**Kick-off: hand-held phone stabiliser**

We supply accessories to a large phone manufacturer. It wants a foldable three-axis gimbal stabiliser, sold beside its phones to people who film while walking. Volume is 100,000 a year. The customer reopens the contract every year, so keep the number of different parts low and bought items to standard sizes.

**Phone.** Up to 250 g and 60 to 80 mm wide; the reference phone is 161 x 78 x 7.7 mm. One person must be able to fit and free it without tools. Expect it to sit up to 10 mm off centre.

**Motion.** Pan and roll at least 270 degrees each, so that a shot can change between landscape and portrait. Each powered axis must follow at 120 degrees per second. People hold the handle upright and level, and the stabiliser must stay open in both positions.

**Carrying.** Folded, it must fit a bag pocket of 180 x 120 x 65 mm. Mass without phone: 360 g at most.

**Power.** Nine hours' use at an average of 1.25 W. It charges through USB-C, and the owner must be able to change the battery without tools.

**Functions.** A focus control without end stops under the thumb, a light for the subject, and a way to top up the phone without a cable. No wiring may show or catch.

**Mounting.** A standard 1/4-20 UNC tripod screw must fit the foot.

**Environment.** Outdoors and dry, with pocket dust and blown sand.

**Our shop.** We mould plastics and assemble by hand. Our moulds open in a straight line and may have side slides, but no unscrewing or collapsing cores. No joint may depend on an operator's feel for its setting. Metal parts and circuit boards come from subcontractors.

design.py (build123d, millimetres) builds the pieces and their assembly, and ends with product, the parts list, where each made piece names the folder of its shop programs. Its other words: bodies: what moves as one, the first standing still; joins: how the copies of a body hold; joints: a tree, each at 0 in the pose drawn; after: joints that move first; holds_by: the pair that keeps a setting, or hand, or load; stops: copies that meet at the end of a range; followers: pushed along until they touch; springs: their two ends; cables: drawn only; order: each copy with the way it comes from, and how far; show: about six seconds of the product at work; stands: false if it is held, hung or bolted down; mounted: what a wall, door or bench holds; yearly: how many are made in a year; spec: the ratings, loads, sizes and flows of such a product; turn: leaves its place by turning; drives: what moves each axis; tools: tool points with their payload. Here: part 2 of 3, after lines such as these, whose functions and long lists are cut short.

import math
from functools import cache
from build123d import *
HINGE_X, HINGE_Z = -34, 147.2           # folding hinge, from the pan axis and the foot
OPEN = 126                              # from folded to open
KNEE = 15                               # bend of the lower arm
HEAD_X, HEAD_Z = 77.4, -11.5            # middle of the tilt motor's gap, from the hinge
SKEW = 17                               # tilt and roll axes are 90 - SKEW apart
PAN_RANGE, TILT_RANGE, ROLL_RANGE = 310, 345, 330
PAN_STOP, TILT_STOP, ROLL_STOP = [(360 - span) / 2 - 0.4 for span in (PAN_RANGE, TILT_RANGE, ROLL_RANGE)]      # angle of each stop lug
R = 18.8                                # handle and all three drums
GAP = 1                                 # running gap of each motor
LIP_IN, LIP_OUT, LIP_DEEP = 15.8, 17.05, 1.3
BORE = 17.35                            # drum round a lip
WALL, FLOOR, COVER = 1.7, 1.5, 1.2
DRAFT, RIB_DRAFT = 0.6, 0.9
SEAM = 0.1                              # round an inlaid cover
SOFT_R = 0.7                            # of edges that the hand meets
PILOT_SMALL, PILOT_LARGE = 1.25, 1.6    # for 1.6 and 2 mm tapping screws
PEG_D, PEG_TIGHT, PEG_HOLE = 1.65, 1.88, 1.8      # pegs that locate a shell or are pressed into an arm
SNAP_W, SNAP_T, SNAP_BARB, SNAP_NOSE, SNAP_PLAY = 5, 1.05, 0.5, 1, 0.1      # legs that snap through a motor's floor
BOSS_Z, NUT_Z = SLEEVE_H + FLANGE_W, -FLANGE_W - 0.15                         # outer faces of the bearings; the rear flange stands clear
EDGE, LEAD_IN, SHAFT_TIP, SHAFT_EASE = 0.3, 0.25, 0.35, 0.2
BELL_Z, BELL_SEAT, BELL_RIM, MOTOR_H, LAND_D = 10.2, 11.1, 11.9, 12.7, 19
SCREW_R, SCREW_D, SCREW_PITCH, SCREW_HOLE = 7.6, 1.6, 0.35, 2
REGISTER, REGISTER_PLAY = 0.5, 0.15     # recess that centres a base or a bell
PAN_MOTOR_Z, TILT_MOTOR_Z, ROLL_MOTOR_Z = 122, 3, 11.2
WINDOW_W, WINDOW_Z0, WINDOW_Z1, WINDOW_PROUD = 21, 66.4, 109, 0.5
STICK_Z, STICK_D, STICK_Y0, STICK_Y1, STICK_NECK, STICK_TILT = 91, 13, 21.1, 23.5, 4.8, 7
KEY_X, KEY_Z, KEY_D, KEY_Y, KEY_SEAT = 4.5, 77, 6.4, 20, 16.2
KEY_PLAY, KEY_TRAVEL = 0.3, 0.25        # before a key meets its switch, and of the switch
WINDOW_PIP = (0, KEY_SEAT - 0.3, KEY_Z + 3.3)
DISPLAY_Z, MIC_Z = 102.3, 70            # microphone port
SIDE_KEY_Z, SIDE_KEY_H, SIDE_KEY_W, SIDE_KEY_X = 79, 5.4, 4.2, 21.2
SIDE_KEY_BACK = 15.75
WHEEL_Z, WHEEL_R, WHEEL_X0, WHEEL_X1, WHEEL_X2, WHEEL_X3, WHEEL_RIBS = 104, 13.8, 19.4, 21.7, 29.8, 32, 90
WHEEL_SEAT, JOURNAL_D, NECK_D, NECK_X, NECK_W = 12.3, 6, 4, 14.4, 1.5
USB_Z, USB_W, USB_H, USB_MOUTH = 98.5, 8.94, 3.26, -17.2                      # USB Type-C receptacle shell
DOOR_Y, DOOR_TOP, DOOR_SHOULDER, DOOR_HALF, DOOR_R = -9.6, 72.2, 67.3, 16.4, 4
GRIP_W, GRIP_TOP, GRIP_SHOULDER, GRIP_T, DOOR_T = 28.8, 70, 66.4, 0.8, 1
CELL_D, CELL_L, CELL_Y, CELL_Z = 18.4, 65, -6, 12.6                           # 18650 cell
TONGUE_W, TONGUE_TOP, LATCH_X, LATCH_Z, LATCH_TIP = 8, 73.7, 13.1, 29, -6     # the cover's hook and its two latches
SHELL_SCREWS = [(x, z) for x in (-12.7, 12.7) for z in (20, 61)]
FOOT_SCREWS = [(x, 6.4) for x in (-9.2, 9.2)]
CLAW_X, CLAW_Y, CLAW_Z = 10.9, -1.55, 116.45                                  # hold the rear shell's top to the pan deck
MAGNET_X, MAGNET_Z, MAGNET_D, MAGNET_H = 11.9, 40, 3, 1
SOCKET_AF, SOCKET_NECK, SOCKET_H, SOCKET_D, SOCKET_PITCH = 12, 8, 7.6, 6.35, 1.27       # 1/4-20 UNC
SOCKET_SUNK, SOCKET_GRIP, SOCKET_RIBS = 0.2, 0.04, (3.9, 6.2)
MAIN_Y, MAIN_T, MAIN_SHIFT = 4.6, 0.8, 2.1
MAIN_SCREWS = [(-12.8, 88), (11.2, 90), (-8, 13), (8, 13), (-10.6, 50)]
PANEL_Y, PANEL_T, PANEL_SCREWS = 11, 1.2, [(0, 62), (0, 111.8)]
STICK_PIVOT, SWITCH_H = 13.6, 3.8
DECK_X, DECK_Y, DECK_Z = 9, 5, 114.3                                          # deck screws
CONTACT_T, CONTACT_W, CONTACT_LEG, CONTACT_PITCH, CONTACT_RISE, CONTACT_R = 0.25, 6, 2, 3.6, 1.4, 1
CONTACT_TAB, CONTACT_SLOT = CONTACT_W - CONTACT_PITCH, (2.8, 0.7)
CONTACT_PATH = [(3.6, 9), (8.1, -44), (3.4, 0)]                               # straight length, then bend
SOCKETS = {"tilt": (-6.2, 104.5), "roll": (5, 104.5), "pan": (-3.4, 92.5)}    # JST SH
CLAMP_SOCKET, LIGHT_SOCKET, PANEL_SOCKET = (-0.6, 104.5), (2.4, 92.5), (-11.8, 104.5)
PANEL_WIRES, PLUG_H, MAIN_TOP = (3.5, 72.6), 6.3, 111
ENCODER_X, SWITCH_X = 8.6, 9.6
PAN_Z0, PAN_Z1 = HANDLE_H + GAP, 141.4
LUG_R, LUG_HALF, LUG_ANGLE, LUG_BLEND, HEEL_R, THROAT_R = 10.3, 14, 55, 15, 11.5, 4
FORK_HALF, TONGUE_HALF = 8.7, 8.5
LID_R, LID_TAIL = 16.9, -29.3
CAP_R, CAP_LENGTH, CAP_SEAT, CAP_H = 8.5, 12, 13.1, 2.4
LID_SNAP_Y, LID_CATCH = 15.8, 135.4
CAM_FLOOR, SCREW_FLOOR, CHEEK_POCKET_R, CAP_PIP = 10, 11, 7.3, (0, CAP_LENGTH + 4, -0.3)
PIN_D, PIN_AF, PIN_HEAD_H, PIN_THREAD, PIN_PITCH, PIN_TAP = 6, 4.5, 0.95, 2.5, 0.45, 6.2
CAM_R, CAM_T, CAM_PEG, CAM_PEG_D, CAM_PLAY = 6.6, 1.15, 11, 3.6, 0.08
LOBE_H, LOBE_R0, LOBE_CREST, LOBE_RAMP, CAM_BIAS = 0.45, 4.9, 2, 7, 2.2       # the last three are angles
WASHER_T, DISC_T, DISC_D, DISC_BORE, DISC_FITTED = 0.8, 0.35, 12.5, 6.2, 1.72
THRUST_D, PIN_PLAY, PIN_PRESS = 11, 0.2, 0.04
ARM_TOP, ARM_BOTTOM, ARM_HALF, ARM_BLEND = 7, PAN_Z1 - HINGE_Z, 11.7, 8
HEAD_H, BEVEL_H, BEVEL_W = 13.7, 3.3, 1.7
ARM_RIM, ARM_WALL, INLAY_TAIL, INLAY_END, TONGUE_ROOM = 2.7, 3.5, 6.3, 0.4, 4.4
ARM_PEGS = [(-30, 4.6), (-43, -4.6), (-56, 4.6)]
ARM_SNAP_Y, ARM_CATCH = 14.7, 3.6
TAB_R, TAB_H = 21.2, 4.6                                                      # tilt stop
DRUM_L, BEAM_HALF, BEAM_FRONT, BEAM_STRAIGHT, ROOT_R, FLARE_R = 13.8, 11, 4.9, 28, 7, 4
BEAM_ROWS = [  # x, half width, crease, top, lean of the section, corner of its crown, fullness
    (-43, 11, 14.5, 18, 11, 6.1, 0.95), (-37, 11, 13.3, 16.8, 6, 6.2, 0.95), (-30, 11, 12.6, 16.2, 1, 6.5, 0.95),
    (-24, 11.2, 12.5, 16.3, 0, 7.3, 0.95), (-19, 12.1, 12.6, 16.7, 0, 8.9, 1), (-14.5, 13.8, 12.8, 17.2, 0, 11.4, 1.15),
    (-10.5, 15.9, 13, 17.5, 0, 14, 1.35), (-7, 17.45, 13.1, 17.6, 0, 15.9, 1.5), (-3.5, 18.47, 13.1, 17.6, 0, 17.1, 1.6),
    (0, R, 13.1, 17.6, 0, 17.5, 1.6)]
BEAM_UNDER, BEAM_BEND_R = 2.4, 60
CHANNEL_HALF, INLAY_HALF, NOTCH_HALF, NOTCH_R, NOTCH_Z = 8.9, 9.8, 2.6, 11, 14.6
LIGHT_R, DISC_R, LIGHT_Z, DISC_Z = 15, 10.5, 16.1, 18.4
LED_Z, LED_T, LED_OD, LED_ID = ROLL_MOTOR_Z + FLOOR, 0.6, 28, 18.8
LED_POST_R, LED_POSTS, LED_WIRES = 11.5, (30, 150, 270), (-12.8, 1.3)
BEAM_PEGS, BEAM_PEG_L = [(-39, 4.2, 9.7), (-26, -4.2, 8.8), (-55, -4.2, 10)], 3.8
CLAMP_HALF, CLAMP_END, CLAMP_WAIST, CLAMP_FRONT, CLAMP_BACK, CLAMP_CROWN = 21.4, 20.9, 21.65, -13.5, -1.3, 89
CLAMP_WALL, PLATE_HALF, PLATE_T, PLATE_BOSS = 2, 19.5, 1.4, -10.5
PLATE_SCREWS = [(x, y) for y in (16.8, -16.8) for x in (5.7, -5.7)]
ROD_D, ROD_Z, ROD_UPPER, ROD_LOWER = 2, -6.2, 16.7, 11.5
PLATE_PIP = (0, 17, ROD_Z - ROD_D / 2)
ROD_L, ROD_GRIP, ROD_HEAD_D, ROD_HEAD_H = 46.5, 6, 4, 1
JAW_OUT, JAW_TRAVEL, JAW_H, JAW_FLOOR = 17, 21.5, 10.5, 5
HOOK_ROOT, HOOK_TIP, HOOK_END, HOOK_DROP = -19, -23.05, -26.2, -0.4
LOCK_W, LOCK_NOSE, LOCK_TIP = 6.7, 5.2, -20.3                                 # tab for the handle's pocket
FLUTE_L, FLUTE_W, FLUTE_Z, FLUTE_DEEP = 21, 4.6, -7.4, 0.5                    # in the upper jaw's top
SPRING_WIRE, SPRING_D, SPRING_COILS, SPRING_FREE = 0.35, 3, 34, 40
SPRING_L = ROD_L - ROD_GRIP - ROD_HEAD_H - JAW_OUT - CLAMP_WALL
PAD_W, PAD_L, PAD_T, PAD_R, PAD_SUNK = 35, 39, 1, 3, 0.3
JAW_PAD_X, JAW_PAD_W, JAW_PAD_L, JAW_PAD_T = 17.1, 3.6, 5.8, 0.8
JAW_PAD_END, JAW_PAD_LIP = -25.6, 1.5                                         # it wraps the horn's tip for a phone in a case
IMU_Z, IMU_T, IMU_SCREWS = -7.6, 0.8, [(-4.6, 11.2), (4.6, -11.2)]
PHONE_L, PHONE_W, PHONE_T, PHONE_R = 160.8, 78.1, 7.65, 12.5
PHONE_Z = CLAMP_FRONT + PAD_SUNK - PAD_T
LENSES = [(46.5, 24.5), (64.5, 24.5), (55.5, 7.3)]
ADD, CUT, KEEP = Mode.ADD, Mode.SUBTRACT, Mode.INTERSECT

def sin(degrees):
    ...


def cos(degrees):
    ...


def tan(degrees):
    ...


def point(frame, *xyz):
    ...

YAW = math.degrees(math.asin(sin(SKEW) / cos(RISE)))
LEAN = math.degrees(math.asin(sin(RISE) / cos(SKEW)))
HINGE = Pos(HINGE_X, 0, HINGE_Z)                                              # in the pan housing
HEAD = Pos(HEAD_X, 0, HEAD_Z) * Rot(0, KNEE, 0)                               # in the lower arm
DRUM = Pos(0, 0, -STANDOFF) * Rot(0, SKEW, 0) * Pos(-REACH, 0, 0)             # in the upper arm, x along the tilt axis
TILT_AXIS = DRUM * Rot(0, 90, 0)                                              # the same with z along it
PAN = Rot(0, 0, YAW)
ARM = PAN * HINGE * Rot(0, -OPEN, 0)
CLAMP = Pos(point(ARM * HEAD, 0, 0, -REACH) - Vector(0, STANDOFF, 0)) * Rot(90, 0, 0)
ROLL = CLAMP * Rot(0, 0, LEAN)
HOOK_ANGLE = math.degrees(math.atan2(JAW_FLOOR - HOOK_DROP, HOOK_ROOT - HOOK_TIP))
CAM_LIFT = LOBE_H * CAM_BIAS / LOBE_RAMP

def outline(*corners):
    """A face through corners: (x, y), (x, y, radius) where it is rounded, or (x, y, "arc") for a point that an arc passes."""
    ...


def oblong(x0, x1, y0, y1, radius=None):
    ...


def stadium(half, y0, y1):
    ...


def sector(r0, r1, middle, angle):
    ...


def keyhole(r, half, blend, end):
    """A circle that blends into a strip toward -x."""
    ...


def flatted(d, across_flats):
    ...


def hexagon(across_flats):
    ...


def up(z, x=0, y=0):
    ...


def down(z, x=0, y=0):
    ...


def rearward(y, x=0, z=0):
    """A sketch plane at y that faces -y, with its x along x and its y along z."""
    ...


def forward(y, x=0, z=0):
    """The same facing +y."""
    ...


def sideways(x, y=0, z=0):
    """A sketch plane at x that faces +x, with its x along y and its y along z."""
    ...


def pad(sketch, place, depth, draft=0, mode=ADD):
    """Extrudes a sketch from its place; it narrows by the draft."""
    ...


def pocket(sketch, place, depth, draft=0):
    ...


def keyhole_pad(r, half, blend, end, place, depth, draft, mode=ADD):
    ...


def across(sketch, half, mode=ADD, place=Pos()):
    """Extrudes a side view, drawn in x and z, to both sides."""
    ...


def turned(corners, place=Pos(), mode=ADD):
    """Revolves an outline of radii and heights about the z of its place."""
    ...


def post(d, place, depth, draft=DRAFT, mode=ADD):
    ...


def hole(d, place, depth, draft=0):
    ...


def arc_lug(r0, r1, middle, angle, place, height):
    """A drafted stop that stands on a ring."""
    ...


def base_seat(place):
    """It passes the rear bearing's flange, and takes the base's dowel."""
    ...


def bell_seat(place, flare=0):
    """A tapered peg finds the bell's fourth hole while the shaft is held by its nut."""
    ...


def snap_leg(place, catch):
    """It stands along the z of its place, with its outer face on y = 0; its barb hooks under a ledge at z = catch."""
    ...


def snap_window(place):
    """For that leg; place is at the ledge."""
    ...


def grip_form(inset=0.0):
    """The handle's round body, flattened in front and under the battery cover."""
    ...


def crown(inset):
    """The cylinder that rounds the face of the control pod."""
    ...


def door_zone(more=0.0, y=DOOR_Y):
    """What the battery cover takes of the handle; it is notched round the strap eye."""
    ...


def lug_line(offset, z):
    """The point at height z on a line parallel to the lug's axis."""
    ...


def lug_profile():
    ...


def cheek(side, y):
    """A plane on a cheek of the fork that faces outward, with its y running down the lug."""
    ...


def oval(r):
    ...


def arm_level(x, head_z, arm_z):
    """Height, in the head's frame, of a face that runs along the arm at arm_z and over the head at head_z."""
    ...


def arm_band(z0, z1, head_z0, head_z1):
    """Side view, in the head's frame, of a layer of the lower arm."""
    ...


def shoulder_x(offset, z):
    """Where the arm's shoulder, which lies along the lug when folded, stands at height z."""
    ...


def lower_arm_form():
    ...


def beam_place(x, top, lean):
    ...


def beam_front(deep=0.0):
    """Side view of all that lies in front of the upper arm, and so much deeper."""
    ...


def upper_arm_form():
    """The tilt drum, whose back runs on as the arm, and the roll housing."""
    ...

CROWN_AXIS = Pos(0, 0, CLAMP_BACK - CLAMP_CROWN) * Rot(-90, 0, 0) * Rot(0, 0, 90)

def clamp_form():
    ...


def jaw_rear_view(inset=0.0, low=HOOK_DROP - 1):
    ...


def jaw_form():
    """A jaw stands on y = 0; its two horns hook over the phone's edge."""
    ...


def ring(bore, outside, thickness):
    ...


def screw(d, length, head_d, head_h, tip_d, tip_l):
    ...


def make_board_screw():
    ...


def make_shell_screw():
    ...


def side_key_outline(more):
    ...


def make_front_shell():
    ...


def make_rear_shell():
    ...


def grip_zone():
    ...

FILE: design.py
@cache
def make_battery_cover():
    """Its tongue hooks under the shell; two latches snap in as the magnets draw it shut, and let go to a nail as its wall flexes."""
    with BuildPart() as tongue:
        inner, outer, root = R - WALL - 1.2, R - WALL - 0.1, DOOR_TOP - 1.2
        turned([(inner, root - 2), (outer, root - 2), (outer + 0.3, root - 0.8), (outer + 0.3, root), (outer, root), (outer, TONGUE_TOP - 0.7),
                (outer - 0.3, TONGUE_TOP), (inner, TONGUE_TOP)])
        pad(oblong(-TONGUE_W / 2, TONGUE_W / 2, 0, TONGUE_TOP + 1), rearward(DOOR_Y), 12, mode=KEEP)
    with BuildPart() as bosses:
        for side in (1, -1):
            post(MAGNET_D + 2, rearward(DOOR_Y, side * MAGNET_X, MAGNET_Z), 6, -1)
            pad(oblong(-0.55, 0.55, -SNAP_W / 2, SNAP_W / 2), rearward(LATCH_TIP, side * (LATCH_X - 0.6), LATCH_Z), 9, -DRAFT)
            pad(oblong(-1.6, 1.6, -SNAP_W / 2, SNAP_W / 2), rearward(DOOR_Y, side * (LATCH_X + 0.8), LATCH_Z), 5, -DRAFT)
            ledge = DOOR_Y + FLOOR
            barb = [(LATCH_X - 0.3, ledge - 0.2), (LATCH_X - 0.05, ledge - 0.2), (LATCH_X + 0.5, ledge + 0.8),
                    (LATCH_X - 0.05, LATCH_TIP), (LATCH_X - 0.3, LATCH_TIP)]
            pad(outline(*[(side * x, y) for x, y in barb]), up(LATCH_Z - SNAP_W / 2 + 0.2), SNAP_W - 0.4)
        add(grip_form(GRIP_T + DOOR_T / 2), mode=KEEP)
    with BuildPart() as part:
        add(grip_form())
        add(door_zone(-0.15), mode=KEEP)
        add(grip_form(GRIP_T + DOOR_T), mode=CUT)
        add(grip_zone(), mode=CUT)
        add([bosses.part, tongue.part])
        for side in (1, -1):
            hole(MAGNET_D + 0.15, rearward(DOOR_Y, side * MAGNET_X, MAGNET_Z), MAGNET_H)
    return part.part


@cache
def make_grip_pad():
    # its grain is etched into the mould
    with BuildPart() as part:
        add(grip_form(-0.1))
        add(grip_zone(), mode=KEEP)
    return part.part


@cache
def make_window():
    """Smoked, so that the display reads through it."""
    with BuildPart() as part:
        pad(stadium(WINDOW_W / 2, WINDOW_Z0, WINDOW_Z1), rearward(22), 8)
        add(crown(COVER - WINDOW_PROUD), mode=CUT)
        pad(stadium(4.5, -KEY_X - 4.5, KEY_X + 4.5), forward(KEY_SEAT, 0, KEY_Z) * Rot(0, 0, 90), 5)  # guides of the keys
        add(crown(-WINDOW_PROUD), mode=KEEP)
        hole(STICK_NECK + 2.4, rearward(22, 0, STICK_Z), 8)
        hole(1, rearward(22, 0, MIC_Z), 8)
        post(1.5, Pos(WINDOW_PIP) * forward(0), 0.5, -3)  # takes the gate
        for side in (1, -1):
            hole(KEY_D + 0.35, forward(KEY_SEAT, side * KEY_X, KEY_Z), 5, -RIB_DRAFT)
    return part.part


@cache
def make_key():
    """z from the face that bears on the window."""
    with BuildPart() as part:
        r, top, stem = KEY_D / 2, KEY_Y - KEY_SEAT, PANEL_Y + SWITCH_H + KEY_PLAY - KEY_SEAT
        turned([(0, stem), (0.8, stem), (0.85, top - 1.4), (r - 1.1, top - 1.4), (r - 1, -0.9), (r + 0.6, -0.9), (r + 0.6, 0), (r, 0),
                (r - 0.04, top - 0.15, 0.6), (0, top)])
    return part.part


@cache
def make_joystick_cap():
    with BuildPart() as part:
        r, low = STICK_D / 2, PANEL_Y + 6.6
        turned([(0, STICK_Y0 + 0.3), (0.9, STICK_Y0 + 0.3), (0.9, low + 0.3), (1.25, low), (STICK_NECK / 2 - 0.04, low),
                (STICK_NECK / 2, STICK_Y0), (r, STICK_Y0),
                (r - 0.03, STICK_Y1 - 0.3, 0.4), (r - 1.1, STICK_Y1 - 0.3), (r - 1.3, STICK_Y1), (r - 1.9, STICK_Y1),
                (r - 2.6, STICK_Y1 - 0.4), (0, STICK_Y1 - 0.5)])
    return part.part


@cache
def make_side_key():
    """z points out of the handle, from its axis."""
    with BuildPart() as part:
        pad(side_key_outline(1.1), up(SIDE_KEY_BACK), 1)
        pad(side_key_outline(0), up(SIDE_KEY_BACK + 1), R + 0.2 - SIDE_KEY_BACK - 1)
        loft([up(R + 0.2) * side_key_outline(0), up(SIDE_KEY_X) * oblong(-1.6, 1.6, -1.9, 1.9, 0.6)], ruled=True)
    return part.part


@cache
def make_wheel_hub():
    """z points out of the handle, from its axis. The rear shell's rib runs in its neck; its hexagon turns the encoder."""
    with BuildPart() as part:
        r, end, inside = JOURNAL_D / 2, NECK_X - 1.2, WHEEL_SEAT - 1.3
        turned([(0, end), (r - 0.4, end), (r, end + 0.4), (r, NECK_X), (NECK_D / 2, NECK_X), (NECK_D / 2, NECK_X + NECK_W), (r, NECK_X + NECK_W),
                (r, WHEEL_X0), (10, WHEEL_X0),
                (WHEEL_R - 0.8, WHEEL_X1 - 0.3), (WHEEL_R - 0.8, WHEEL_X1), (WHEEL_SEAT, WHEEL_X1), (WHEEL_SEAT - 0.08, WHEEL_X2), (inside, WHEEL_X2),
                (inside - 0.1, WHEEL_X1 + 0.4), (9.4, WHEEL_X0 + FLOOR), (1.55, WHEEL_X0 + FLOOR), (1.5, NECK_X + NECK_W + 1.2), (0, NECK_X + NECK_W + 1.2)])
        pad(hexagon(1.73), down(end), 3)
    return part.part


@cache
def make_wheel_ring():
    with BuildPart() as part:
        teeth = [((WHEEL_R + 0.1 - 0.4 * (k % 2)) * cos(k * 180 / WHEEL_RIBS), (WHEEL_R + 0.1 - 0.4 * (k % 2)) * sin(k * 180 / WHEEL_RIBS))
                 for k in range(2 * WHEEL_RIBS)]
        pad(outline(*teeth), up(WHEEL_X1), WHEEL_X2 - WHEEL_X1)
        turned([(WHEEL_SEAT - 0.25, WHEEL_X1), (WHEEL_R - 0.6, WHEEL_X1), (WHEEL_R, WHEEL_X1 + 1.6), (WHEEL_R, WHEEL_X2 - 1.6), (WHEEL_R - 0.6, WHEEL_X2),
                (WHEEL_SEAT - 0.33, WHEEL_X2)], mode=KEEP)
    return part.part


@cache
def make_wheel_cap():
    with BuildPart() as part:
        plug = WHEEL_SEAT - 1.3 - 0.06
        turned([(0, WHEEL_X3), (10.4, WHEEL_X3), (WHEEL_R - 0.8, WHEEL_X2 + 0.6), (WHEEL_R - 0.8, WHEEL_X2), (plug, WHEEL_X2), (plug, WHEEL_X2 - 1.4),
                (plug - 0.3, WHEEL_X2 - 1.8),
                (plug - 1.2, WHEEL_X2 - 1.8), (plug - 1.3, WHEEL_X3 - FLOOR), (0, WHEEL_X3 - FLOOR)])
    return part.part


@cache
def make_tripod_socket():
    """1/4-20 UNC. Its mouth lies sunk in the foot, so a tripod's screw clamps the shells' floor under the hexagon."""
    with BuildPart() as part:
        r = SOCKET_NECK / 2
        pad(hexagon(SOCKET_AF), up(WALL), SOCKET_H - WALL)
        turned([(0, SOCKET_SUNK), (r - EDGE, SOCKET_SUNK), (r, SOCKET_SUNK + EDGE), (r, WALL), (0, WALL)])
        Hole(SOCKET_D / 2)
    return part.part


@cache
def make_cell_contact():
    """A leaf on two broad solder legs, which presses with 3 N; x runs from the board's face toward the cell's axis."""
    at, heading, under, over = Vector(-CONTACT_LEG, 0), 0, [(-CONTACT_LEG, 0)], [(-CONTACT_LEG, CONTACT_T)]
    normal = lambda angle: Vector(-sin(angle), cos(angle))
    for length, bend in CONTACT_PATH:
        at += Vector(cos(heading), sin(heading)) * length
        spots = [(at, heading, ())]
        if bend:
            r = CONTACT_R + CONTACT_T if bend > 0 else -CONTACT_R
            centre = at + normal(heading) * r
            spots += [(centre - normal(heading + share * bend) * r, heading + share * bend, kind) for share, kind in ((0.5, ("arc",)), (1, ()))]
        for at, heading, kind in spots:
            top = at + normal(heading) * CONTACT_T
            under.append((at.X, at.Y, *kind))
            over.append((top.X, top.Y, *kind))
    with BuildPart() as part:
        across(outline(*under, *reversed(over)), CONTACT_W / 2)
        with BuildSketch(Plane.XY.offset(-1)):
            with Locations((-CONTACT_LEG, 0)):
                Rectangle(2 * CONTACT_LEG, CONTACT_PITCH - CONTACT_TAB)
        extrude(amount=2, mode=CUT)
    return part.part


def main_board_corners():
    """In the handle's x and z; notches pass the shell's bosses while the board slides sideways into the USB-C mouth."""
    rows = sorted({z for x, z in SHELL_SCREWS})
    notch = lambda edge, x: [corner for z in rows for corner in ((edge, z - 3.3), (x, z - 3.3), (x, z + 3.3), (edge, z + 3.3))]
    left, right = -15.7, 15.8 - MAIN_SHIFT
    return [(11.5, 9.2), (right, 12), *notch(right, 9.9 - MAIN_SHIFT), (right, MAIN_TOP), (left, MAIN_TOP), *reversed(notch(left, -9.9)), (left, 14), (-12.5, 9.2)]


def contact_heights():
    return CELL_Z - CONTACT_RISE, CELL_Z + CELL_L + CONTACT_RISE


@cache
def make_main_board():
    """Seen from the front of the handle, so its x is the handle's -x."""
    with BuildPart() as part:
        with BuildSketch():
            add(outline(*[(-x, z, 0.8) for x, z in main_board_corners()]))
            with Locations(*[(-x, z) for x, z in MAIN_SCREWS]):
                Circle(0.9, mode=CUT)
            low, high = contact_heights()
            with Locations(*[(side * CONTACT_PITCH / 2, z) for side in (1, -1) for z in (low + CONTACT_T / 2, high - CONTACT_T / 2)]):
                SlotOverall(*CONTACT_SLOT, mode=CUT)
        extrude(amount=MAIN_T)
    return part.part


def control_board_corners():
    half = [(3.2, 59.2), (3.2, 64.6), (10, 66.5), (10, 83.5), (9, 85), (9, 107.5), (3.2, 109), (3.2, 114.6)]
    return half + [(-x, z) for x, z in reversed(half)]


@cache
def make_control_board():
    with BuildPart() as part:
        with BuildSketch():
            add(outline(*[(x, z, 0.8) for x, z in control_board_corners()]))
            with Locations(*PANEL_SCREWS):
                Circle(0.9, mode=CUT)
        extrude(amount=PANEL_T)
    return part.part


@cache
def make_pan_deck():
    with BuildPart() as part:
        low, top, lip = PAN_MOTOR_Z - FLOOR, PAN_MOTOR_Z + REGISTER, PAN_Z0 + LIP_DEEP
        turned([(0, low), (LIP_OUT, low), (LIP_OUT - 0.06, lip), (LIP_IN, lip), (LIP_IN - 0.05, top), (0, top)])
        arc_lug(LIP_IN + 0.02, LIP_OUT - 0.08, YAW + 180, PAN_STOP, up(lip), 2.8)  # end stop
        for side in (1, -1):
            loft([up(z, side * DECK_X, DECK_Y) * oblong(-half, half, -thick, 0) for z, half, thick in ((low, 3.4, 1.9), (DECK_Z - 2.7, 2.8, 1.6))], ruled=True)
            hole(2.4, rearward(DECK_Y + 1, side * DECK_X, DECK_Z), 4)
            hole(4.2, rearward(DECK_Y - 1.55, side * DECK_X, DECK_Z), 1)
            pad(oblong(-1.5, 1.5, 0, 1.6), down(low, side * CLAW_X, CLAW_Y), low - CLAW_Z - 0.15, RIB_DRAFT)  # catch of the rear shell's claw
        base_seat(down(PAN_MOTOR_Z) * Rot(0, 0, -90))
        pocket(sector(11.2, 15.2, -90, 48), up(low - 1), 4)
    return part.part


# ---------------------------------------------------------------- bought parts of the handle
@cache
def make_cell():
    with BuildPart() as part:
        r = CELL_D / 2
        turned([(0, 0), (r - 0.4, 0), (r, 0.5), (r, CELL_L - 1.7), (r - 0.4, CELL_L - 1.2), (3.3, CELL_L - 1.2), (3.3, CELL_L), (0, CELL_L)])
    return part.part


@cache
def make_magnet():
    with BuildPart() as part:
        post(MAGNET_D, up(0), MAGNET_H, 0)
    return part.part


@cache
def make_usb_socket():
    """z runs inward from its mouth."""
    with BuildPart() as part:
        pad(stadium(USB_H / 2, -USB_W / 2, USB_W / 2), up(0), 6.8)
        pocket(stadium(1.28, -4.17, 4.17), up(0), 6.2)
        pad(oblong(-0.35, 0.35, -3.35, 3.35), up(1.7), 4.6)
    return part.part


def harness_socket(pins):
    """JST SH, top entry, with its keyed plug."""
    with BuildPart() as part:
        pad(oblong(-1.45, 1.45, -pins / 2 - 1, pins / 2 + 1), up(0), 4.25)
        pad(oblong(-1.2, 1.2, -pins / 2 - 0.5, pins / 2 + 0.5), up(4.25), PLUG_H - 4.25)
    return part.part


@cache
def make_harness_socket():
    return harness_socket(7)


@cache
def make_light_socket():
    return harness_socket(2)


@cache
def make_clamp_socket():
    return harness_socket(6)


@cache
def make_panel_socket():
    return harness_socket(8)


@cache
def make_display():
    with BuildPart() as part:
        pad(oblong(-5.5, 5.5, -3.6, 3.6), up(0), 3.8)
        pad(oblong(-6, 6, -4.2, 4.2), up(3.8), 1.2)
    return part.part


@cache
def make_joystick_body():
    with BuildPart() as part:
        pad(oblong(-6.5, 6.5, -6.5, 6.5, 1), up(0), 5)
        with Locations((0, 0, STICK_PIVOT - PANEL_Y)):
            Sphere(2.05, mode=CUT)
        hole(2.7, up(3), 2.1, -10)
    return part.part


@cache
def make_joystick_lever():
    with BuildPart() as part:
        Sphere(2)
        post(2, up(0), STICK_Y0 + 0.3 - STICK_PIVOT, 0)
    return part.part


@cache
def make_key_switch():
    with BuildPart() as part:
        pad(oblong(-2.25, 2.25, -2.25, 2.25), up(0), 3)
        hole(2.5, down(3), 1.2 + KEY_TRAVEL)
    return part.part


@cache
def make_key_plunger():
    with BuildPart() as part:
        post(2.4, down(0), 2, 0)
    return part.part


@cache
def make_side_switch():
    """z points out of the handle, from its axis; it stands on the board at x = MAIN_Y."""
    with BuildPart() as part:
        pad(oblong(-2.4, MAIN_Y, -3, 3), up(SWITCH_X), 4)
        hole(3.1, down(SWITCH_X + 4), SWITCH_X + 8 - SIDE_KEY_BACK + KEY_PLAY + KEY_TRAVEL)
    return part.part


@cache
def make_side_plunger():
    with BuildPart() as part:
        post(3, down(SIDE_KEY_BACK - KEY_PLAY), 4, 0)
    return part.part


@cache
def make_encoder_body():
    with BuildPart() as part:
        pad(outline((MAIN_Y, -4.9), (MAIN_Y, 4.9), (0, 4.9), (-4.9, 0, "arc"), (0, -4.9)), up(ENCODER_X), 4.4)
        turned([(0, 0), (2.05, 0), (2.05, 1.2), (3.55, 1.2), (3.55, 3.2), (2.05, 3.2), (2.05, 4.4), (0, 4.4)], up(ENCODER_X), CUT)
    return part.part


@cache
def make_encoder_rotor():
    with BuildPart() as part:
        turned([(0, 0), (2, 0), (2, 1.25), (3.5, 1.25), (3.5, 3.15), (2, 3.15), (2, 4.4), (0, 4.4)], up(ENCODER_X))
        pocket(hexagon(1.75), up(ENCODER_X), 4.4)
    return part.part


# ================================================================ pan housing and hinge
@cache
def make_pan_housing():
    floor = PAN_MOTOR_Z + MOTOR_H
    with BuildPart() as fork:
        pad(oblong(-60, -5, -FORK_HALF - 0.12, FORK_HALF + 0.12), down(HINGE_Z + 12), HINGE_Z + 12 - PAN_Z0 - WALL, 0.5)
        pocket(oblong(-60, 40, -20, 20), HINGE * Rot(0, -OPEN, 0) * up(ARM_TOP), 30)  # the open arm bears here
        across(outline((-60, PAN_Z0), (lug_line(-LUG_R, PAN_Z0)[0] + 9, PAN_Z0 + WALL - 0.2), (-60, PAN_Z0 + 22)), 20, CUT)
        hole(2 * R + 0.3, up(PAN_Z0), floor + FLOOR - PAN_Z0, DRAFT)
    with BuildPart() as part:
        keyhole_pad(R, LUG_HALF, LUG_BLEND, HINGE_X - LUG_R - 3, up(PAN_Z0), 34, DRAFT)
        across(lug_profile(), 25, KEEP)
        rim = part.edges().filter_by(lambda edge: edge.geom_type != GeomType.LINE and edge.center().X > -15)
        fillet(rim.filter_by(lambda edge: abs(edge.bounding_box().min.Z - PAN_Z1) < 0.01), SOFT_R)
        # motor room below the floor, harness room above it
        hole(2 * BORE, up(PAN_Z0), floor - REGISTER - PAN_Z0, DRAFT)
        arc_lug(LIP_IN, BORE + 0.3, 0, PAN_STOP, down(floor), floor - PAN_Z0 - LIP_DEEP - 0.4)
        hole(2 * LID_R - 1.4, down(PAN_Z1), PAN_Z1 - floor - FLOOR, 1)
        hole(2 * (LID_R + SEAM), down(PAN_Z1 + 3), COVER + 3)
        bell_seat(up(floor))
        for turn in (0, 180):
            snap_window(Rot(0, 0, turn) * down(LID_CATCH, 0, -LID_SNAP_Y))
        add(fork.part, mode=CUT)
        for side, deep in ((1, CAM_FLOOR), (-1, SCREW_FLOOR)):
            pocket(oval(CAP_R + 0.05), cheek(side, CAP_SEAT), 6)
            pocket(oval(CHEEK_POCKET_R), cheek(side, deep), 4, -1)
        hole(PIN_D + PIN_PLAY, HINGE * rearward(LUG_HALF), 2 * LUG_HALF)
        post(CAM_PEG_D, cheek(1, CAM_FLOOR) * Pos(0, CAM_PEG), DISC_FITTED + CAM_T + 0.1, 0)
        pad(stadium(0.7, -0.1, 2.6), sideways(R - 0.6, 0, PAN_Z0 + 0.15), 0.85)  # mark for folding
    return part.part


@cache
def make_pan_lid():
    with BuildPart() as part:
        pad(keyhole(LID_R, FORK_HALF - 0.2, 0.3, LID_TAIL), down(PAN_Z1), COVER)
        for middle, angle in ((0, 130), (128, 30), (-128, 30)):
            pad(sector(LID_R - 1.9, LID_R - 0.85, middle, angle), down(PAN_Z1 - COVER), 1.2)
        for turn in (0, 180):
            snap_leg(Rot(0, 0, turn) * down(PAN_Z1 - COVER, 0, -LID_SNAP_Y), PAN_Z1 - COVER - LID_CATCH)
    return part.part


@cache
def make_hinge_cap():
    with BuildPart() as part:
        loft([up(z) * oval(r) for r, z in ((CAP_R, 0), (CAP_R - 0.02, CAP_H - 1.1), (CAP_R - 1.3, CAP_H))], ruled=True)
        loft([up(z) * oval(r) for r, z in ((5.7, CAP_H), (4.7, CAP_H - 0.42), (3.4, CAP_H - 0.46))], ruled=True, mode=CUT)
        loft([up(z) * oval(r) for r, z in ((2.6, CAP_H - 0.46), (2.25, CAP_H - 0.12))], ruled=True)
        loft([up(z) * oval(r) for r, z in ((CHEEK_POCKET_R - 0.1, 0), (CHEEK_POCKET_R - 0.4, 1))], ruled=True, mode=CUT)
        post(1.3, Pos(CAP_PIP), 1.45, -3)  # takes the gate
    return part.part


# The detent, greased: 130 N on ramps of 32 degrees press the arm to its stop with 0.3 N m, and it takes 0.67 N m to leave it.
# The head with a 250 g phone weighs on it with 0.12 N m upright and 0.38 N m with the handle level.
CAM_Z = CAM_FLOOR + DISC_FITTED
CAM_FACE, PIN_END = CAM_Z + CAM_T + CAM_LIFT, -SCREW_FLOOR - 0.05


def cam_lobes(place, angle, r0, r1, mode):
    """Two ridges or notches with radial flanks, whose crests point down from their place."""
    section = lambda r: outline(*[(r * tan(turn), z) for turn, z in ((-LOBE_CREST - LOBE_RAMP, 0), (-LOBE_CREST, -LOBE_H),
                                                                     (LOBE_CREST, -LOBE_H), (LOBE_CREST + LOBE_RAMP, 0))])
    for turn in (angle, angle + 180):
        loft([place * Rot(0, 0, turn) * sideways(r) * section(r) for r in (r0, r1)], ruled=True, mode=mode)


@cache
def make_hinge_pin():
    """Its head is the moving cam. It runs in both cheeks, and is pressed through the tongue up to the end of its flats, so it has no backlash."""
    with BuildPart() as part:
        r, top = PIN_D / 2, CAM_FACE + PIN_HEAD_H
        turned([(0, PIN_END), (r - EDGE, PIN_END), (r, PIN_END + EDGE), (r, CAM_FACE), (CAM_R, CAM_FACE), (CAM_R, top - 0.15), (r + 1.5, top), (0, top)])
        for turn in (0, 180):
            pad(outline((PIN_AF / 2 - EDGE, PIN_END), (r + 1, PIN_END), (r + 1, FORK_HALF), (PIN_AF / 2, FORK_HALF), (PIN_AF / 2, PIN_END + EDGE)),
                Rot(0, 0, turn) * sideways(-PIN_D), 2 * PIN_D, mode=CUT)
        cam_lobes(up(CAM_FACE), 0, LOBE_R0, CAM_R - 0.1, ADD)
        hole(PIN_THREAD, up(PIN_END), PIN_TAP)
    return part.part


@cache
def make_fixed_cam():
    """It floats on the pin and on the cheek's peg. Its notches lie a little past the open and the folded stop, so a ramp keeps the arm home."""
    with BuildPart() as part:
        r, tail = CAM_R + 0.3, 3.4
        pad(outline((r, 0), (r * cos(20), r * sin(20)), (tail, CAM_PEG), (0, CAM_PEG + tail, "arc"), (-tail, CAM_PEG), (-r * cos(20), r * sin(20)), (-r, 0),
                    (0, -r, "arc")), up(0), CAM_T)
        hole(PIN_D + CAM_PLAY, up(0), CAM_T)
        hole(CAM_PEG_D + CAM_PLAY, up(0, 0, CAM_PEG), CAM_T)
        lobe = 270 - OPEN - LUG_ANGLE
        for angle in (lobe - CAM_BIAS, lobe + OPEN + CAM_BIAS):
            cam_lobes(up(CAM_T), angle, LOBE_R0 - 0.3, r + 1, CUT)
    return part.part


@cache
def make_disc_springs():
    """Three DIN 2093 discs in series, squeezed by 0.68 at rest and 1 on the crest; the wide rim lies on the cheek."""
    with BuildPart() as part:
        bore, rim, step = DISC_BORE / 2, DISC_D / 2, DISC_FITTED / 3
        turned([(rim, 0), (rim, DISC_T), (bore + 0.3, step), (rim, 2 * step - DISC_T), (rim, 2 * step + DISC_T), (bore, DISC_FITTED),
                (bore, DISC_FITTED - DISC_T), (rim - 0.3, 2 * step), (bore, step + DISC_T), (bore, step - DISC_T)])
    return part.part


@cache
def make_hinge_washer():
    return ring(PIN_THREAD + 0.2, 8, WASHER_T)


@cache
def make_hinge_screw():
    """It clamps the washer to the pin's end, clear of the cheek; nothing is set by it."""
    return screw(PIN_THREAD, 6, 5, 2.1, 1.9, 0.3)


# ================================================================ lower arm
def arm_inlay(play, proud):
    """The room of the cover in the arm's outer face."""
    with BuildPart(mode=Mode.PRIVATE) as inlay:
        less = ARM_RIM - play
        pad(keyhole(R - less, ARM_HALF - less, ARM_BLEND + less, -90), HEAD * up(-25), 45)
        for side in (1, -1):
            pocket(oblong(-30, shoulder_x(LUG_R + 1.6 - play, ARM_TOP), -10, 10), up(-12, 0, side * (INLAY_TAIL + play + 10)), 24)
        across(arm_band(ARM_TOP - COVER, ARM_TOP + proud, HEAD_H - COVER, HEAD_H + proud), R, KEEP, HEAD)
    return inlay.part


def peg_place(x, y):
    return HEAD * down(arm_level(x, HEAD_H - COVER, ARM_TOP - COVER) - 1, x, y)


@cache
def knuckle_room():
    """Between the two cheeks of the tongue, where the harness rounds the pin."""
    floor = ARM_BOTTOM + WALL
    with BuildPart() as room:
        pad(oblong(-12, 28, -TONGUE_ROOM - 0.1, TONGUE_ROOM + 0.1), Rot(0, KNEE, 0) * down(16), 26, 0.5)
        across(outline((22, floor), (-1, floor, 1.3), (-2.8, -9), (-10, -9), (-10, 9), (22, 9)), R, KEEP)
    return room.part

@cache
def make_lower_arm():
    floor, top = ARM_BOTTOM + WALL, TILT_MOTOR_Z + FLOOR
    with BuildPart() as channel:
        keyhole_pad(R - ARM_WALL + 0.05, ARM_HALF - ARM_WALL + 0.05, ARM_BLEND + ARM_WALL, -90, HEAD * down(HEAD_H + 1), 32, 0.7)
        knee = HEAD_X + (GAP / 2 + WALL - (floor - HEAD_Z) * cos(KNEE)) / sin(KNEE)
        across(outline((shoulder_x(LUG_R + 2.2, 9), 9), (shoulder_x(LUG_R + 2.2, floor), floor), (knee, floor),
                       (knee + 50, floor - 50 * tan(KNEE)), (knee + 50, 9)), R, KEEP)
        hole(2 * (R - 1), HEAD * down(top), 20, -1)
    with BuildPart() as part:
        add(lower_arm_form())
        add(arm_inlay(SEAM, 1), mode=CUT)
        add(channel.part, mode=CUT)
        add(knuckle_room(), mode=CUT)
        across(outline((-2.2, ARM_BOTTOM + 1.2), (-1.2, ARM_BOTTOM + 0.85), (-0.9, ARM_BOTTOM + 0.35, "arc"), (-0.3, ARM_BOTTOM + 0.05), (0.2, ARM_BOTTOM - 0.3),
                       (-2.6, ARM_BOTTOM - 0.3)), TONGUE_ROOM - 0.3, CUT)  # rounds the lip that the folded harness passes
        post(THRUST_D, forward(TONGUE_HALF), FORK_HALF - TONGUE_HALF)  # the springs press the cam's cheek onto this
        pocket(flatted(PIN_D - PIN_PRESS, PIN_AF - PIN_PRESS), forward(-R), 2 * R)
        loft([forward(y) * flatted(PIN_D + more, PIN_AF + more) for y, more in ((FORK_HALF - EDGE, -PIN_PRESS), (FORK_HALF, EDGE))], ruled=True, mode=CUT)
        for x, y in ARM_PEGS:
            tall = (ARM_TOP - COVER - floor) / cos(KNEE) - 0.3
            post(3.8, peg_place(x, y), tall, -RIB_DRAFT)
            pad(oblong(-0.6, 0.6, -9, 9), peg_place(x, 0) * up(4.5), tall - 4.5, -RIB_DRAFT)
            hole(PEG_HOLE, peg_place(x, y), 4)
        # motor room, lip and stop tab
        turned([(LIP_IN - 1, GAP / 2), (LIP_OUT, GAP / 2), (LIP_OUT - 0.02, -GAP / 2), (LIP_OUT - 0.34, -GAP / 2 - 1), (LIP_IN - 1, -GAP / 2 - 1)], HEAD)
        hole(2 * LIP_IN, HEAD * up(-2), TILT_MOTOR_Z - REGISTER + 2, DRAFT)
        base_seat(HEAD * up(TILT_MOTOR_Z))
        pocket(sector(11.2, 15, 180, 48), HEAD * up(TILT_MOTOR_Z - 1), FLOOR + 1.5)
        for turn in (0, 180):
            snap_window(HEAD * Rot(0, 0, turn) * down(ARM_CATCH, 0, -ARM_SNAP_Y))
        arc_lug(R + 0.6, TAB_R + 1, TILT_RANGE / 2, TILT_STOP - 0.4, HEAD * down(1), TAB_H + 1)
    return part.part


@cache
def make_lower_arm_cover():
    with BuildPart() as part:
        add(arm_inlay(0, 0))
        pocket(oblong(-30, 0, -R, R), up(ARM_TOP - COVER / 2, INLAY_END) * Rot(0, KNEE, 0) * up(-12), 24)
        for x, y in ARM_PEGS:
            turned([(0, -1.6), (PEG_TIGHT / 2, -1.6), (PEG_TIGHT / 2, 2.4), (0.6, 2.8), (0, 2.8)], peg_place(x, y))
        for turn in (0, 180):
            snap_leg(HEAD * Rot(0, 0, turn) * down(HEAD_H - COVER, 0, -ARM_SNAP_Y), HEAD_H - COVER - ARM_CATCH)
    return part.part


# ================================================================ upper arm and fill light
def beam_inlay(half, end):
    """The room of the cover, which lines the arm's front and the drum's end."""
    with BuildPart(mode=Mode.PRIVATE) as inlay:
        across(beam_front(COVER), half)
        hole(2 * end, up(-26), 32)
    return inlay.part


def beam_peg(x, y):
    under = max(BEAM_UNDER + 0.3, point(DRUM, 0, 0, BEAM_FRONT).Z - (x - point(DRUM, 0, 0, BEAM_FRONT).X) * tan(SKEW))
    return up(under + COVER + 2, x, y)


@cache
def make_upper_arm():
    bell, top = MOTOR_H - TILT_MOTOR_Z, ROLL_MOTOR_Z + FLOOR
    with BuildPart() as channel:
        half, wide = CHANNEL_HALF - 0.15, CHANNEL_HALF + 0.3
        across_it = lambda z: outline((wide, z - 34), (half, z - 2.4), (0, z, "arc"), (-half, z - 2.4), (-wide, z - 34))
        loft([DRUM * sideways(t) * across_it(R - WALL) for t in (bell + FLOOR, BEAM_STRAIGHT)]
             + [beam_place(x, high, lean) * across_it(-WALL) for x, _, _, high, lean, *_ in BEAM_ROWS[:6]], ruled=True)
        hole(2 * R - 0.6, up(-24), 44, -RIB_DRAFT)
        pocket(oblong(-20, 20, -40, 30), sideways(point(DRUM, bell + FLOOR, 0, -SCREW_R - 1.9).X) * Rot(-1, 0, 0) * down(0), 20)
    flare, mouth = SKEW + 1, point(DRUM, GAP / 2, 0, 0)
    with BuildPart() as drum_room:  # its core draws square to the roll axis, so the walls flare
        pad(stadium(BORE, -BORE - 1, BORE), DRUM * sideways(0), bell - REGISTER, DRAFT)
        post(2 * BORE + 0.3, sideways(mouth.X - 7, 0, mouth.Z + 0.35) * Rot(0, 0, 90), 25, RIB_DRAFT, KEEP)
    with BuildPart() as part:
        add(upper_arm_form())
        add(beam_inlay(INLAY_HALF + SEAM, R + 0.15), mode=CUT)
        add(channel.part, mode=CUT)
        for x, y, tall in BEAM_PEGS:
            post(3.6, beam_peg(x, y), tall, -RIB_DRAFT)
            hole(PEG_HOLE, beam_peg(x, y), BEAM_PEG_L + 1.2)
        # tilt drum: motor room, stop tab and mark
        add(drum_room.part, mode=CUT)
        bell_seat(TILT_AXIS * up(bell), flare)
        loft([TILT_AXIS * sideways(r) * oblong(-half, half, GAP / 2 + 0.3, end) for r, half, end in ((R - 0.5, 1.2, 6.4), (TAB_R, 1.05, 4.4))], ruled=True)
        pad(stadium(0.6, GAP / 2 + 0.5, 3.6), TILT_AXIS * Rot(0, 0, 180) * sideways(R - 0.4), 0.7, 20)
        # roll housing: motor room, end stop, light well and the harness notch
        turned([(0, -1), (BORE, -1), (BORE - 0.18, ROLL_MOTOR_Z), (12.8, ROLL_MOTOR_Z), (12.4, ROLL_MOTOR_Z - REGISTER), (0, ROLL_MOTOR_Z - REGISTER)],
               mode=CUT)
        arc_lug(LIP_IN, BORE + 0.3, 0, ROLL_STOP + 0.6, down(ROLL_MOTOR_Z + 0.2), ROLL_MOTOR_Z - LIP_DEEP - 0.2)
        turned([(0, top), (LIGHT_R - 0.7, top), (LIGHT_R - 0.65, LIGHT_Z), (LIGHT_R + 0.05, LIGHT_Z), (LIGHT_R + 0.1, 19), (0, 19)], mode=CUT)
        base_seat(up(ROLL_MOTOR_Z))
        pocket(oblong(-R - 2, -NOTCH_R, -NOTCH_HALF, NOTCH_HALF), up(-1), NOTCH_Z + 1, DRAFT)
        for angle in LED_POSTS:
            post(1.1, Rot(0, 0, angle) * up(LED_Z, LED_POST_R), LED_T)
    return part.part


@cache
def make_upper_arm_cover():
    with BuildPart() as plug:  # closes the harness notch
        turned([(BORE + 0.05, 0), (R - 0.15, 0), (R - 0.15, BEAM_UNDER), (R + 1, BEAM_UNDER), (R + 1, BEAM_UNDER + COVER), (BORE + 0.05, BEAM_UNDER + COVER)])
        pad(oblong(-25, 0, 0.2 - NOTCH_HALF, NOTCH_HALF - 0.2), up(-1), 6, mode=KEEP)
    with BuildPart() as part:
        add(beam_inlay(INLAY_HALF, R + 0.25))
        across(beam_front(), R, CUT)
        post(2 * R, TILT_AXIS, 90, 0, KEEP)
        add(plug.part)
        for x, y, _ in BEAM_PEGS:
            turned([(0, -2.6), (1.3, -2.6), (1.27, 0), (PEG_TIGHT / 2, 0), (PEG_TIGHT / 2, BEAM_PEG_L - 0.4), (0.6, BEAM_PEG_L), (0, BEAM_PEG_L)],
                   beam_peg(x, y))
    return part.part


@cache
def make_light_board():
    with BuildPart() as part:
        with BuildSketch():
            Circle(LED_OD / 2)
            Circle(LED_ID / 2, mode=CUT)
            with PolarLocations(LED_POST_R, len(LED_POSTS), LED_POSTS[0]):
                Circle(0.6, mode=CUT)
        extrude(amount=LED_T)
    return part.part


@cache
def make_diffuser():
    with BuildPart() as part:
        top, skirt, low = LIGHT_Z + COVER, LIGHT_R - 0.72, NOTCH_Z + 0.1  # the skirt is bonded in the light's well
        turned([(8.5, LIGHT_Z), (skirt - 1.2, LIGHT_Z), (skirt - 1.15, low), (skirt - 0.25, low), (skirt, low + 0.25), (skirt, LIGHT_Z), (LIGHT_R, LIGHT_Z),
                (LIGHT_R - 0.02, top - 0.1), (DISC_R + 0.6, top + 0.1), (DISC_R + 0.2, top - 0.1), (8.5, top - 0.1)])
    return part.part


@cache
def make_light_disc():
    with BuildPart() as part:
        seat = LIGHT_Z + COVER - 0.1
        turned([(0, DISC_Z), (5, DISC_Z - 0.06, "arc"), (DISC_R - 0.25, DISC_Z - 0.25), (DISC_R, DISC_Z - 0.45), (DISC_R, seat), (8.45, seat),
                (8.45, LIGHT_Z + 0.1), (7.45, LIGHT_Z + 0.1),
                (7.4, seat), (0, seat)])
    return part.part


# ================================================================ clamp
ROD_TAIL = CLAMP_HALF + ROD_GRIP - ROD_L                                      # with the jaw shut
RODS = [(side * x, turn) for x, turn in ((ROD_UPPER, 0), (ROD_LOWER, 180)) for side in (1, -1)]


def rod_slot(r):
    return outline((r + 0.1, CLAMP_FRONT - 1), (r, ROD_Z), (0, ROD_Z + r, "arc"), (-r, ROD_Z), (-r - 0.1, CLAMP_FRONT - 1))


@cache
def make_clamp_body():
    seat, inside, bell = CLAMP_FRONT + PLATE_T, CLAMP_HALF - CLAMP_WALL, ROLL_MOTOR_Z - MOTOR_H
    with BuildPart() as part:
        add(clamp_form())
        turned([(LIP_IN, -GAP), (LIP_OUT, -GAP), (LIP_OUT - 0.04, LIP_DEEP), (LIP_IN + 0.02, LIP_DEEP)])
        arc_lug(LIP_IN + 0.04, LIP_OUT - 0.06, LEAN + 180, ROLL_STOP, up(LIP_DEEP), 2.4)  # end stop
        pad(stadium(0.6, R, CLAMP_WAIST - 0.2), up(-4.4) * Rot(0, 0, -90), 1.4, 10)  # mark for folding
        # rooms for the face plate, the board and the four sprung rods
        pocket(oblong(-PLATE_HALF - 0.05, PLATE_HALF + 0.05, -25, 25), up(CLAMP_FRONT - 1), PLATE_T + 1)
        pocket(oblong(-18.95, 18.95, -inside - 0.05, inside + 0.05), up(seat - 1), ROD_Z - ROD_HEAD_D / 2 - seat + 1, DRAFT)
        pocket(oblong(-8.4, 8.4, -inside, inside, 1), up(seat), bell - FLOOR - seat, DRAFT)
        for x, turn in RODS:
            start = Rot(0, 0, turn) * forward(-inside, x)
            pocket(rod_slot(ROD_HEAD_D / 2 + 0.1), start, inside + ROD_TAIL + ROD_HEAD_H + JAW_TRAVEL)
            pocket(rod_slot(SPRING_D / 2 + 0.1), start, 2 * inside)
            pocket(rod_slot(ROD_D / 2 + 0.1), start, 45)
        for x, y in PLATE_SCREWS:
            pad(stadium(1.9, -1.9, 3.4), up(PLATE_BOSS, x, y) * Rot(0, 0, 0 if y > 0 else 180), bell - 1 - PLATE_BOSS, -RIB_DRAFT)
            hole(PILOT_SMALL, up(PLATE_BOSS, x, y), 6, DRAFT)
        for x, y in IMU_SCREWS:
            post(3.6, up(IMU_Z + IMU_T, x, y), bell - 1 - IMU_Z - IMU_T, -RIB_DRAFT)
            hole(PILOT_SMALL, up(IMU_Z + IMU_T, x, y), 4.75, DRAFT)
        bell_seat(down(bell) * Rot(0, 0, 90))
    return part.part


@cache
def make_face_plate():
    seat = CLAMP_FRONT + PLATE_T
    with BuildPart() as part:
        pad(oblong(-PLATE_HALF, PLATE_HALF, 0.03 - CLAMP_HALF, CLAMP_HALF - 0.03), up(CLAMP_FRONT), PLATE_T)
        pocket(oblong(-PAD_W / 2 - 0.15, PAD_W / 2 + 0.15, -PAD_L / 2 - 0.15, PAD_L / 2 + 0.15, PAD_R + 0.15), up(CLAMP_FRONT), PAD_SUNK)
        for x, turn in RODS:  # a rail over each rod's head and a tooth that closes its slot
            pad(oblong(-0.55, 0.55, ROD_TAIL + 0.2, CLAMP_HALF - 0.5), Rot(0, 0, turn) * up(seat, x), ROD_Z - ROD_HEAD_D / 2 - 0.1 - seat, DRAFT)
            pad(oblong(-ROD_D / 2, ROD_D / 2, CLAMP_HALF - CLAMP_WALL, CLAMP_HALF - 0.05), Rot(0, 0, turn) * up(seat, x),
                ROD_Z - ROD_D / 2 - 0.1 - seat, DRAFT)
        for x, y in PLATE_SCREWS:
            post(5, up(seat, x, y), PLATE_BOSS - seat)
            hole(3.2, up(CLAMP_FRONT, x, y), PLATE_BOSS - COVER - CLAMP_FRONT)
            hole(2, up(CLAMP_FRONT, x, y), 5)
        post(1.6, Pos(PLATE_PIP) * down(0), 5.2, -1.5)  # takes the gate
    return part.part


@cache
def make_phone_pad():
    with BuildPart() as part:
        pad(oblong(-PAD_W / 2, PAD_W / 2, -PAD_L / 2, PAD_L / 2, PAD_R), up(0), PAD_T)
    return part.part


@cache
def make_jaw_pad():
    """It lines the horn's ramp and runs on over its tip as a shallow wedge; drawn in the jaw's y and z."""
    with BuildPart() as part:
        knee, ramp = Vector(HOOK_DROP, HOOK_TIP), Vector(sin(HOOK_ANGLE), cos(HOOK_ANGLE))
        out = Vector(-ramp.Y, ramp.X) * JAW_PAD_T
        corners = [knee, knee + ramp * JAW_PAD_L, knee + ramp * JAW_PAD_L + out, knee + out - ramp * 0.4]
        pad(outline(*[(c.X, c.Y) for c in corners], (HOOK_DROP - JAW_PAD_LIP, JAW_PAD_END), (HOOK_DROP, JAW_PAD_END)), sideways(-JAW_PAD_W / 2), JAW_PAD_W)
    return part.part


def lock_outline():
    half = [(LOCK_W / 2, CLAMP_FRONT - 1), (LOCK_W / 2, LOCK_TIP + 1.5), (LOCK_NOSE / 2, LOCK_TIP)]
    return outline(*half, *[(-x, z) for x, z in reversed(half)])


def jaw(rod_x, tab):
    with BuildPart() as core:
        pad(jaw_rear_view(1.6), up(-20), 20)
        pad(outline((CLAMP_FRONT + 1.3, -1), (0, -1), (0, JAW_H - 1.7), (CLAMP_FRONT + 1.5, JAW_H - 2.4)), Pos(25, 0, 0) * Rot(0, -90, 0), 50, mode=KEEP)
        turned([(0, -3), (CLAMP_CROWN - 1.2, -3), (CLAMP_CROWN - 1.8, 4), (CLAMP_CROWN - 4, JAW_H), (0, JAW_H)], CROWN_AXIS, KEEP)
        for side in (1, -1):
            loft([forward(y, side * rod_x, ROD_Z) * oblong(-r, r, -r, 7, r - 0.1) for y, r in ((-2, 2), (12, 2.25))], mode=CUT)
        if rod_x + 3 > CLAMP_END - 3:
            pad(oblong(-rod_x, rod_x, -20, 0), forward(-2), 14, RIB_DRAFT, KEEP)
    with BuildPart() as part:
        add(jaw_form())
        add(core.part, mode=CUT)
        for side in (1, -1):
            turned([(0, ROD_GRIP), (ROD_D / 2 - 0.02, ROD_GRIP), (ROD_D / 2 - 0.02, 0.3), (ROD_D / 2 + 0.25, 0), (0, 0)], forward(0, side * rod_x, ROD_Z), CUT)
        if tab:  # enters the handle's pocket when folded; a flute and a dimple mark this jaw
            pad(lock_outline(), forward(JAW_FLOOR + 0.6), 2.4, 1.5)
            pocket(stadium(FLUTE_W / 2 - 0.4, 0.4 - FLUTE_L / 2, FLUTE_L / 2 - 0.4), forward(JAW_H - 0.25 - FLUTE_DEEP, 0, FLUTE_Z) * Rot(0, 0, 90), 1.5, -35)
            with Locations((-rod_x - 0.6, 9.2, ROD_Z)):
                Sphere(1.9, mode=CUT)
    return part.part


@cache
def make_upper_jaw():
    return jaw(ROD_UPPER, True)


@cache
def make_lower_jaw():
    return jaw(ROD_LOWER, False)


@cache
def make_guide_rod():
    """Its tip is knurled; it runs greased."""
    with BuildPart() as part:
        r, head = ROD_D / 2, ROD_HEAD_D / 2
        turned([(0, 0), (head - 0.2, 0), (head, 0.2), (head, ROD_HEAD_H), (r, ROD_HEAD_H), (r, ROD_L - 0.3), (r - 0.2, ROD_L), (0, ROD_L)])
    return part.part


@cache
def make_jaw_spring():
    return ring(SPRING_D - 2 * SPRING_WIRE, SPRING_D, SPRING_L)


@cache
def make_inertial_board():
    with BuildPart() as part:
        with BuildSketch():
            RectangleRounded(15.6, 28.2, 1)
            with Locations(*[(x, -y) for x, y in IMU_SCREWS]):
                Circle(0.9, mode=CUT)
        extrude(amount=IMU_T)
    return part.part


@cache
def make_charging_coil():
    """Bought: litz coil on a ferrite sheet, with its transmitter on the back."""
    with BuildPart() as part:
        pad(stadium(9.6, -13, 13), up(0), 0.8)
        pocket(stadium(3.5, -6.9, 6.9), up(0), 0.8)
        pad(oblong(-10, 10, -13.5, 13.5, 4), up(0.8), 0.7)
        pad(oblong(-4, 4, -8, -2), up(1.5), 0.8)
    return part.part


# ---------------------------------------------------------------- the phone that it holds; z from its back
@cache
def make_phone():
    with BuildPart() as part:
        pad(oblong(-PHONE_L / 2, PHONE_L / 2, -PHONE_W / 2, PHONE_W / 2, PHONE_R), down(0), PHONE_T)
        chamfer(part.edges().group_by(Axis.Z)[0] + part.edges().group_by(Axis.Z)[-1], 0.6)
        pocket(oblong(1.2 - PHONE_L / 2, PHONE_L / 2 - 1.2, 1.2 - PHONE_W / 2, PHONE_W / 2 - 1.2, PHONE_R - 1.2), up(-PHONE_T), 0.6)
        loft([up(z) * oblong(35 + less, 75.5 - less, -5.3 + less, 35.3 - less, 11 - less) for z, less in ((0, 0), (1.5, 1))], ruled=True)
        for x, y in LENSES:
            post(16, up(1.5, x, y), 1.7, 0)
            hole(13.4, down(3.2, x, y), 0.6)
        for x in (41.2, 69.4):
            hole(6.6, down(1.5, x, 6.6), 0.4)
        for x, y, length in ((30, 1, 18), (29.5, -1, 11), (43.5, -1, 11), (56, -1, 6)):
            pad(oblong(-length / 2, length / 2, -1.2, 1.2, 1.1), (forward if y > 0 else rearward)(y * PHONE_W / 2, x, -PHONE_T / 2), 0.5)
    return part.part


@cache
def make_phone_screen():
    with BuildPart() as part:
        pad(oblong(1.2 - PHONE_L / 2, PHONE_L / 2 - 1.2, 1.2 - PHONE_W / 2, PHONE_W / 2 - 1.2, PHONE_R - 1.2), up(-PHONE_T), 0.6)
    return part.part


@cache
def make_phone_lens():
    with BuildPart() as part:
        post(13.4, up(2.6), 0.5, 0)
        hole(5.5, down(3.1), 0.25, 45)
    return part.part


# ================================================================ places
STATORS = [up(PAN_MOTOR_Z) * Rot(0, 0, 90), ARM * HEAD * down(TILT_MOTOR_Z), ROLL * down(ROLL_MOTOR_Z)]
ROTORS = [PAN * up(PAN_MOTOR_Z), ROLL * TILT_AXIS * up(-TILT_MOTOR_Z), CLAMP * down(ROLL_MOTOR_Z) * Rot(0, 0, 90)]
BEARINGS = [up(NUT_Z), down(BOSS_Z)]
PIN = ARM * forward(0)
WHEEL = sideways(0, 0, WHEEL_Z)
SIDE_KEY = sideways(0, 0, SIDE_KEY_Z)
JAWS = [CLAMP * Rot(0, 0, turn) * Pos(0, CLAMP_HALF + JAW_OUT) for turn in (0, 180)]
PHONE = CLAMP * up(PHONE_Z)

if __name__ == "__main__":
    assembly = Compound(children=[
        Location() * make_front_shell(),  # Front shell-1
        Location() * make_rear_shell(),  # Rear shell-1
        Location() * make_battery_cover(),  # Battery cover-1
        Location() * make_grip_pad(),  # Grip pad-1
        *[place(DOOR_Y, side * MAGNET_X, MAGNET_Z) * make_magnet() for place in (forward, rearward) for side in (1, -1)],  # Magnet
        Location() * make_window(),  # Display window-1
        *[forward(KEY_SEAT, side * KEY_X, KEY_Z) * make_key() for side in (1, -1)],  # Key
        forward(0, 0, STICK_Z) * make_joystick_cap(),  # Joystick cap-1
        SIDE_KEY * make_side_key(),  # Side key-1
        WHEEL * make_wheel_hub(),  # Wheel hub-1
        WHEEL * make_wheel_ring(),  # Wheel ring-1
        WHEEL * make_wheel_cap(),  # Wheel cap-1
        Rot(0, 0, 30) * make_tripod_socket(),  # Tripod socket-1
        up(CELL_Z, 0, CELL_Y) * make_cell(),  # Cell-1
        *[Pos(0, MAIN_Y, z) * Rot(0, 0, -90) * Rot(turn, 0, 0) * make_cell_contact() for z, turn in zip(contact_heights(), (0, 180))],  # Cell contact
        forward(MAIN_Y) * make_main_board(),  # Main board-1
        sideways(USB_MOUTH, MAIN_Y + MAIN_T + USB_H / 2, USB_Z) * make_usb_socket(),  # USB-C socket-1
        WHEEL * make_encoder_body(),  # Wheel encoder-1
        WHEEL * make_encoder_rotor(),  # Wheel encoder rotor-1
        SIDE_KEY * make_side_switch(),  # Side switch-1
        SIDE_KEY * make_side_plunger(),  # Side switch plunger-1
        *[rearward(MAIN_Y, x, z) * make_harness_socket() for x, z in SOCKETS.values()],  # Harness socket
        rearward(MAIN_Y, *LIGHT_SOCKET) * make_light_socket(),  # Light socket-1
        rearward(MAIN_Y, *CLAMP_SOCKET) * make_clamp_socket(),  # Clamp socket-1
        rearward(MAIN_Y, *PANEL_SOCKET) * make_panel_socket(),  # Panel socket-1
        forward(PANEL_Y - PANEL_T) * make_control_board(),  # Control board-1
        forward(PANEL_Y, 0, DISPLAY_Z) * make_display(),  # Display-1
        forward(PANEL_Y, 0, STICK_Z) * make_joystick_body(),  # Joystick-1
        forward(STICK_PIVOT, 0, STICK_Z) * make_joystick_lever(),  # Joystick lever-1
        *[forward(PANEL_Y, side * KEY_X, KEY_Z) * make_key_switch() for side in (1, -1)],  # Key switch
        *[forward(PANEL_Y + SWITCH_H, side * KEY_X, KEY_Z) * make_key_plunger() for side in (1, -1)],  # Key switch plunger
        *[rearward(MAIN_Y, x, z) * make_board_screw() for x, z in MAIN_SCREWS],  # Board screw
        *[rearward(PANEL_Y - PANEL_T, x, z) * make_board_screw() for x, z in PANEL_SCREWS],  # Board screw
        *[CLAMP * down(IMU_Z, x, y) * make_board_screw() for x, y in IMU_SCREWS],  # Board screw
        *[CLAMP * down(PLATE_BOSS - COVER, x, y) * make_board_screw() for x, y in PLATE_SCREWS],  # Board screw
        *[rearward(-FLOOR, x, z) * make_shell_screw() for x, z in SHELL_SCREWS + FOOT_SCREWS],  # Shell screw
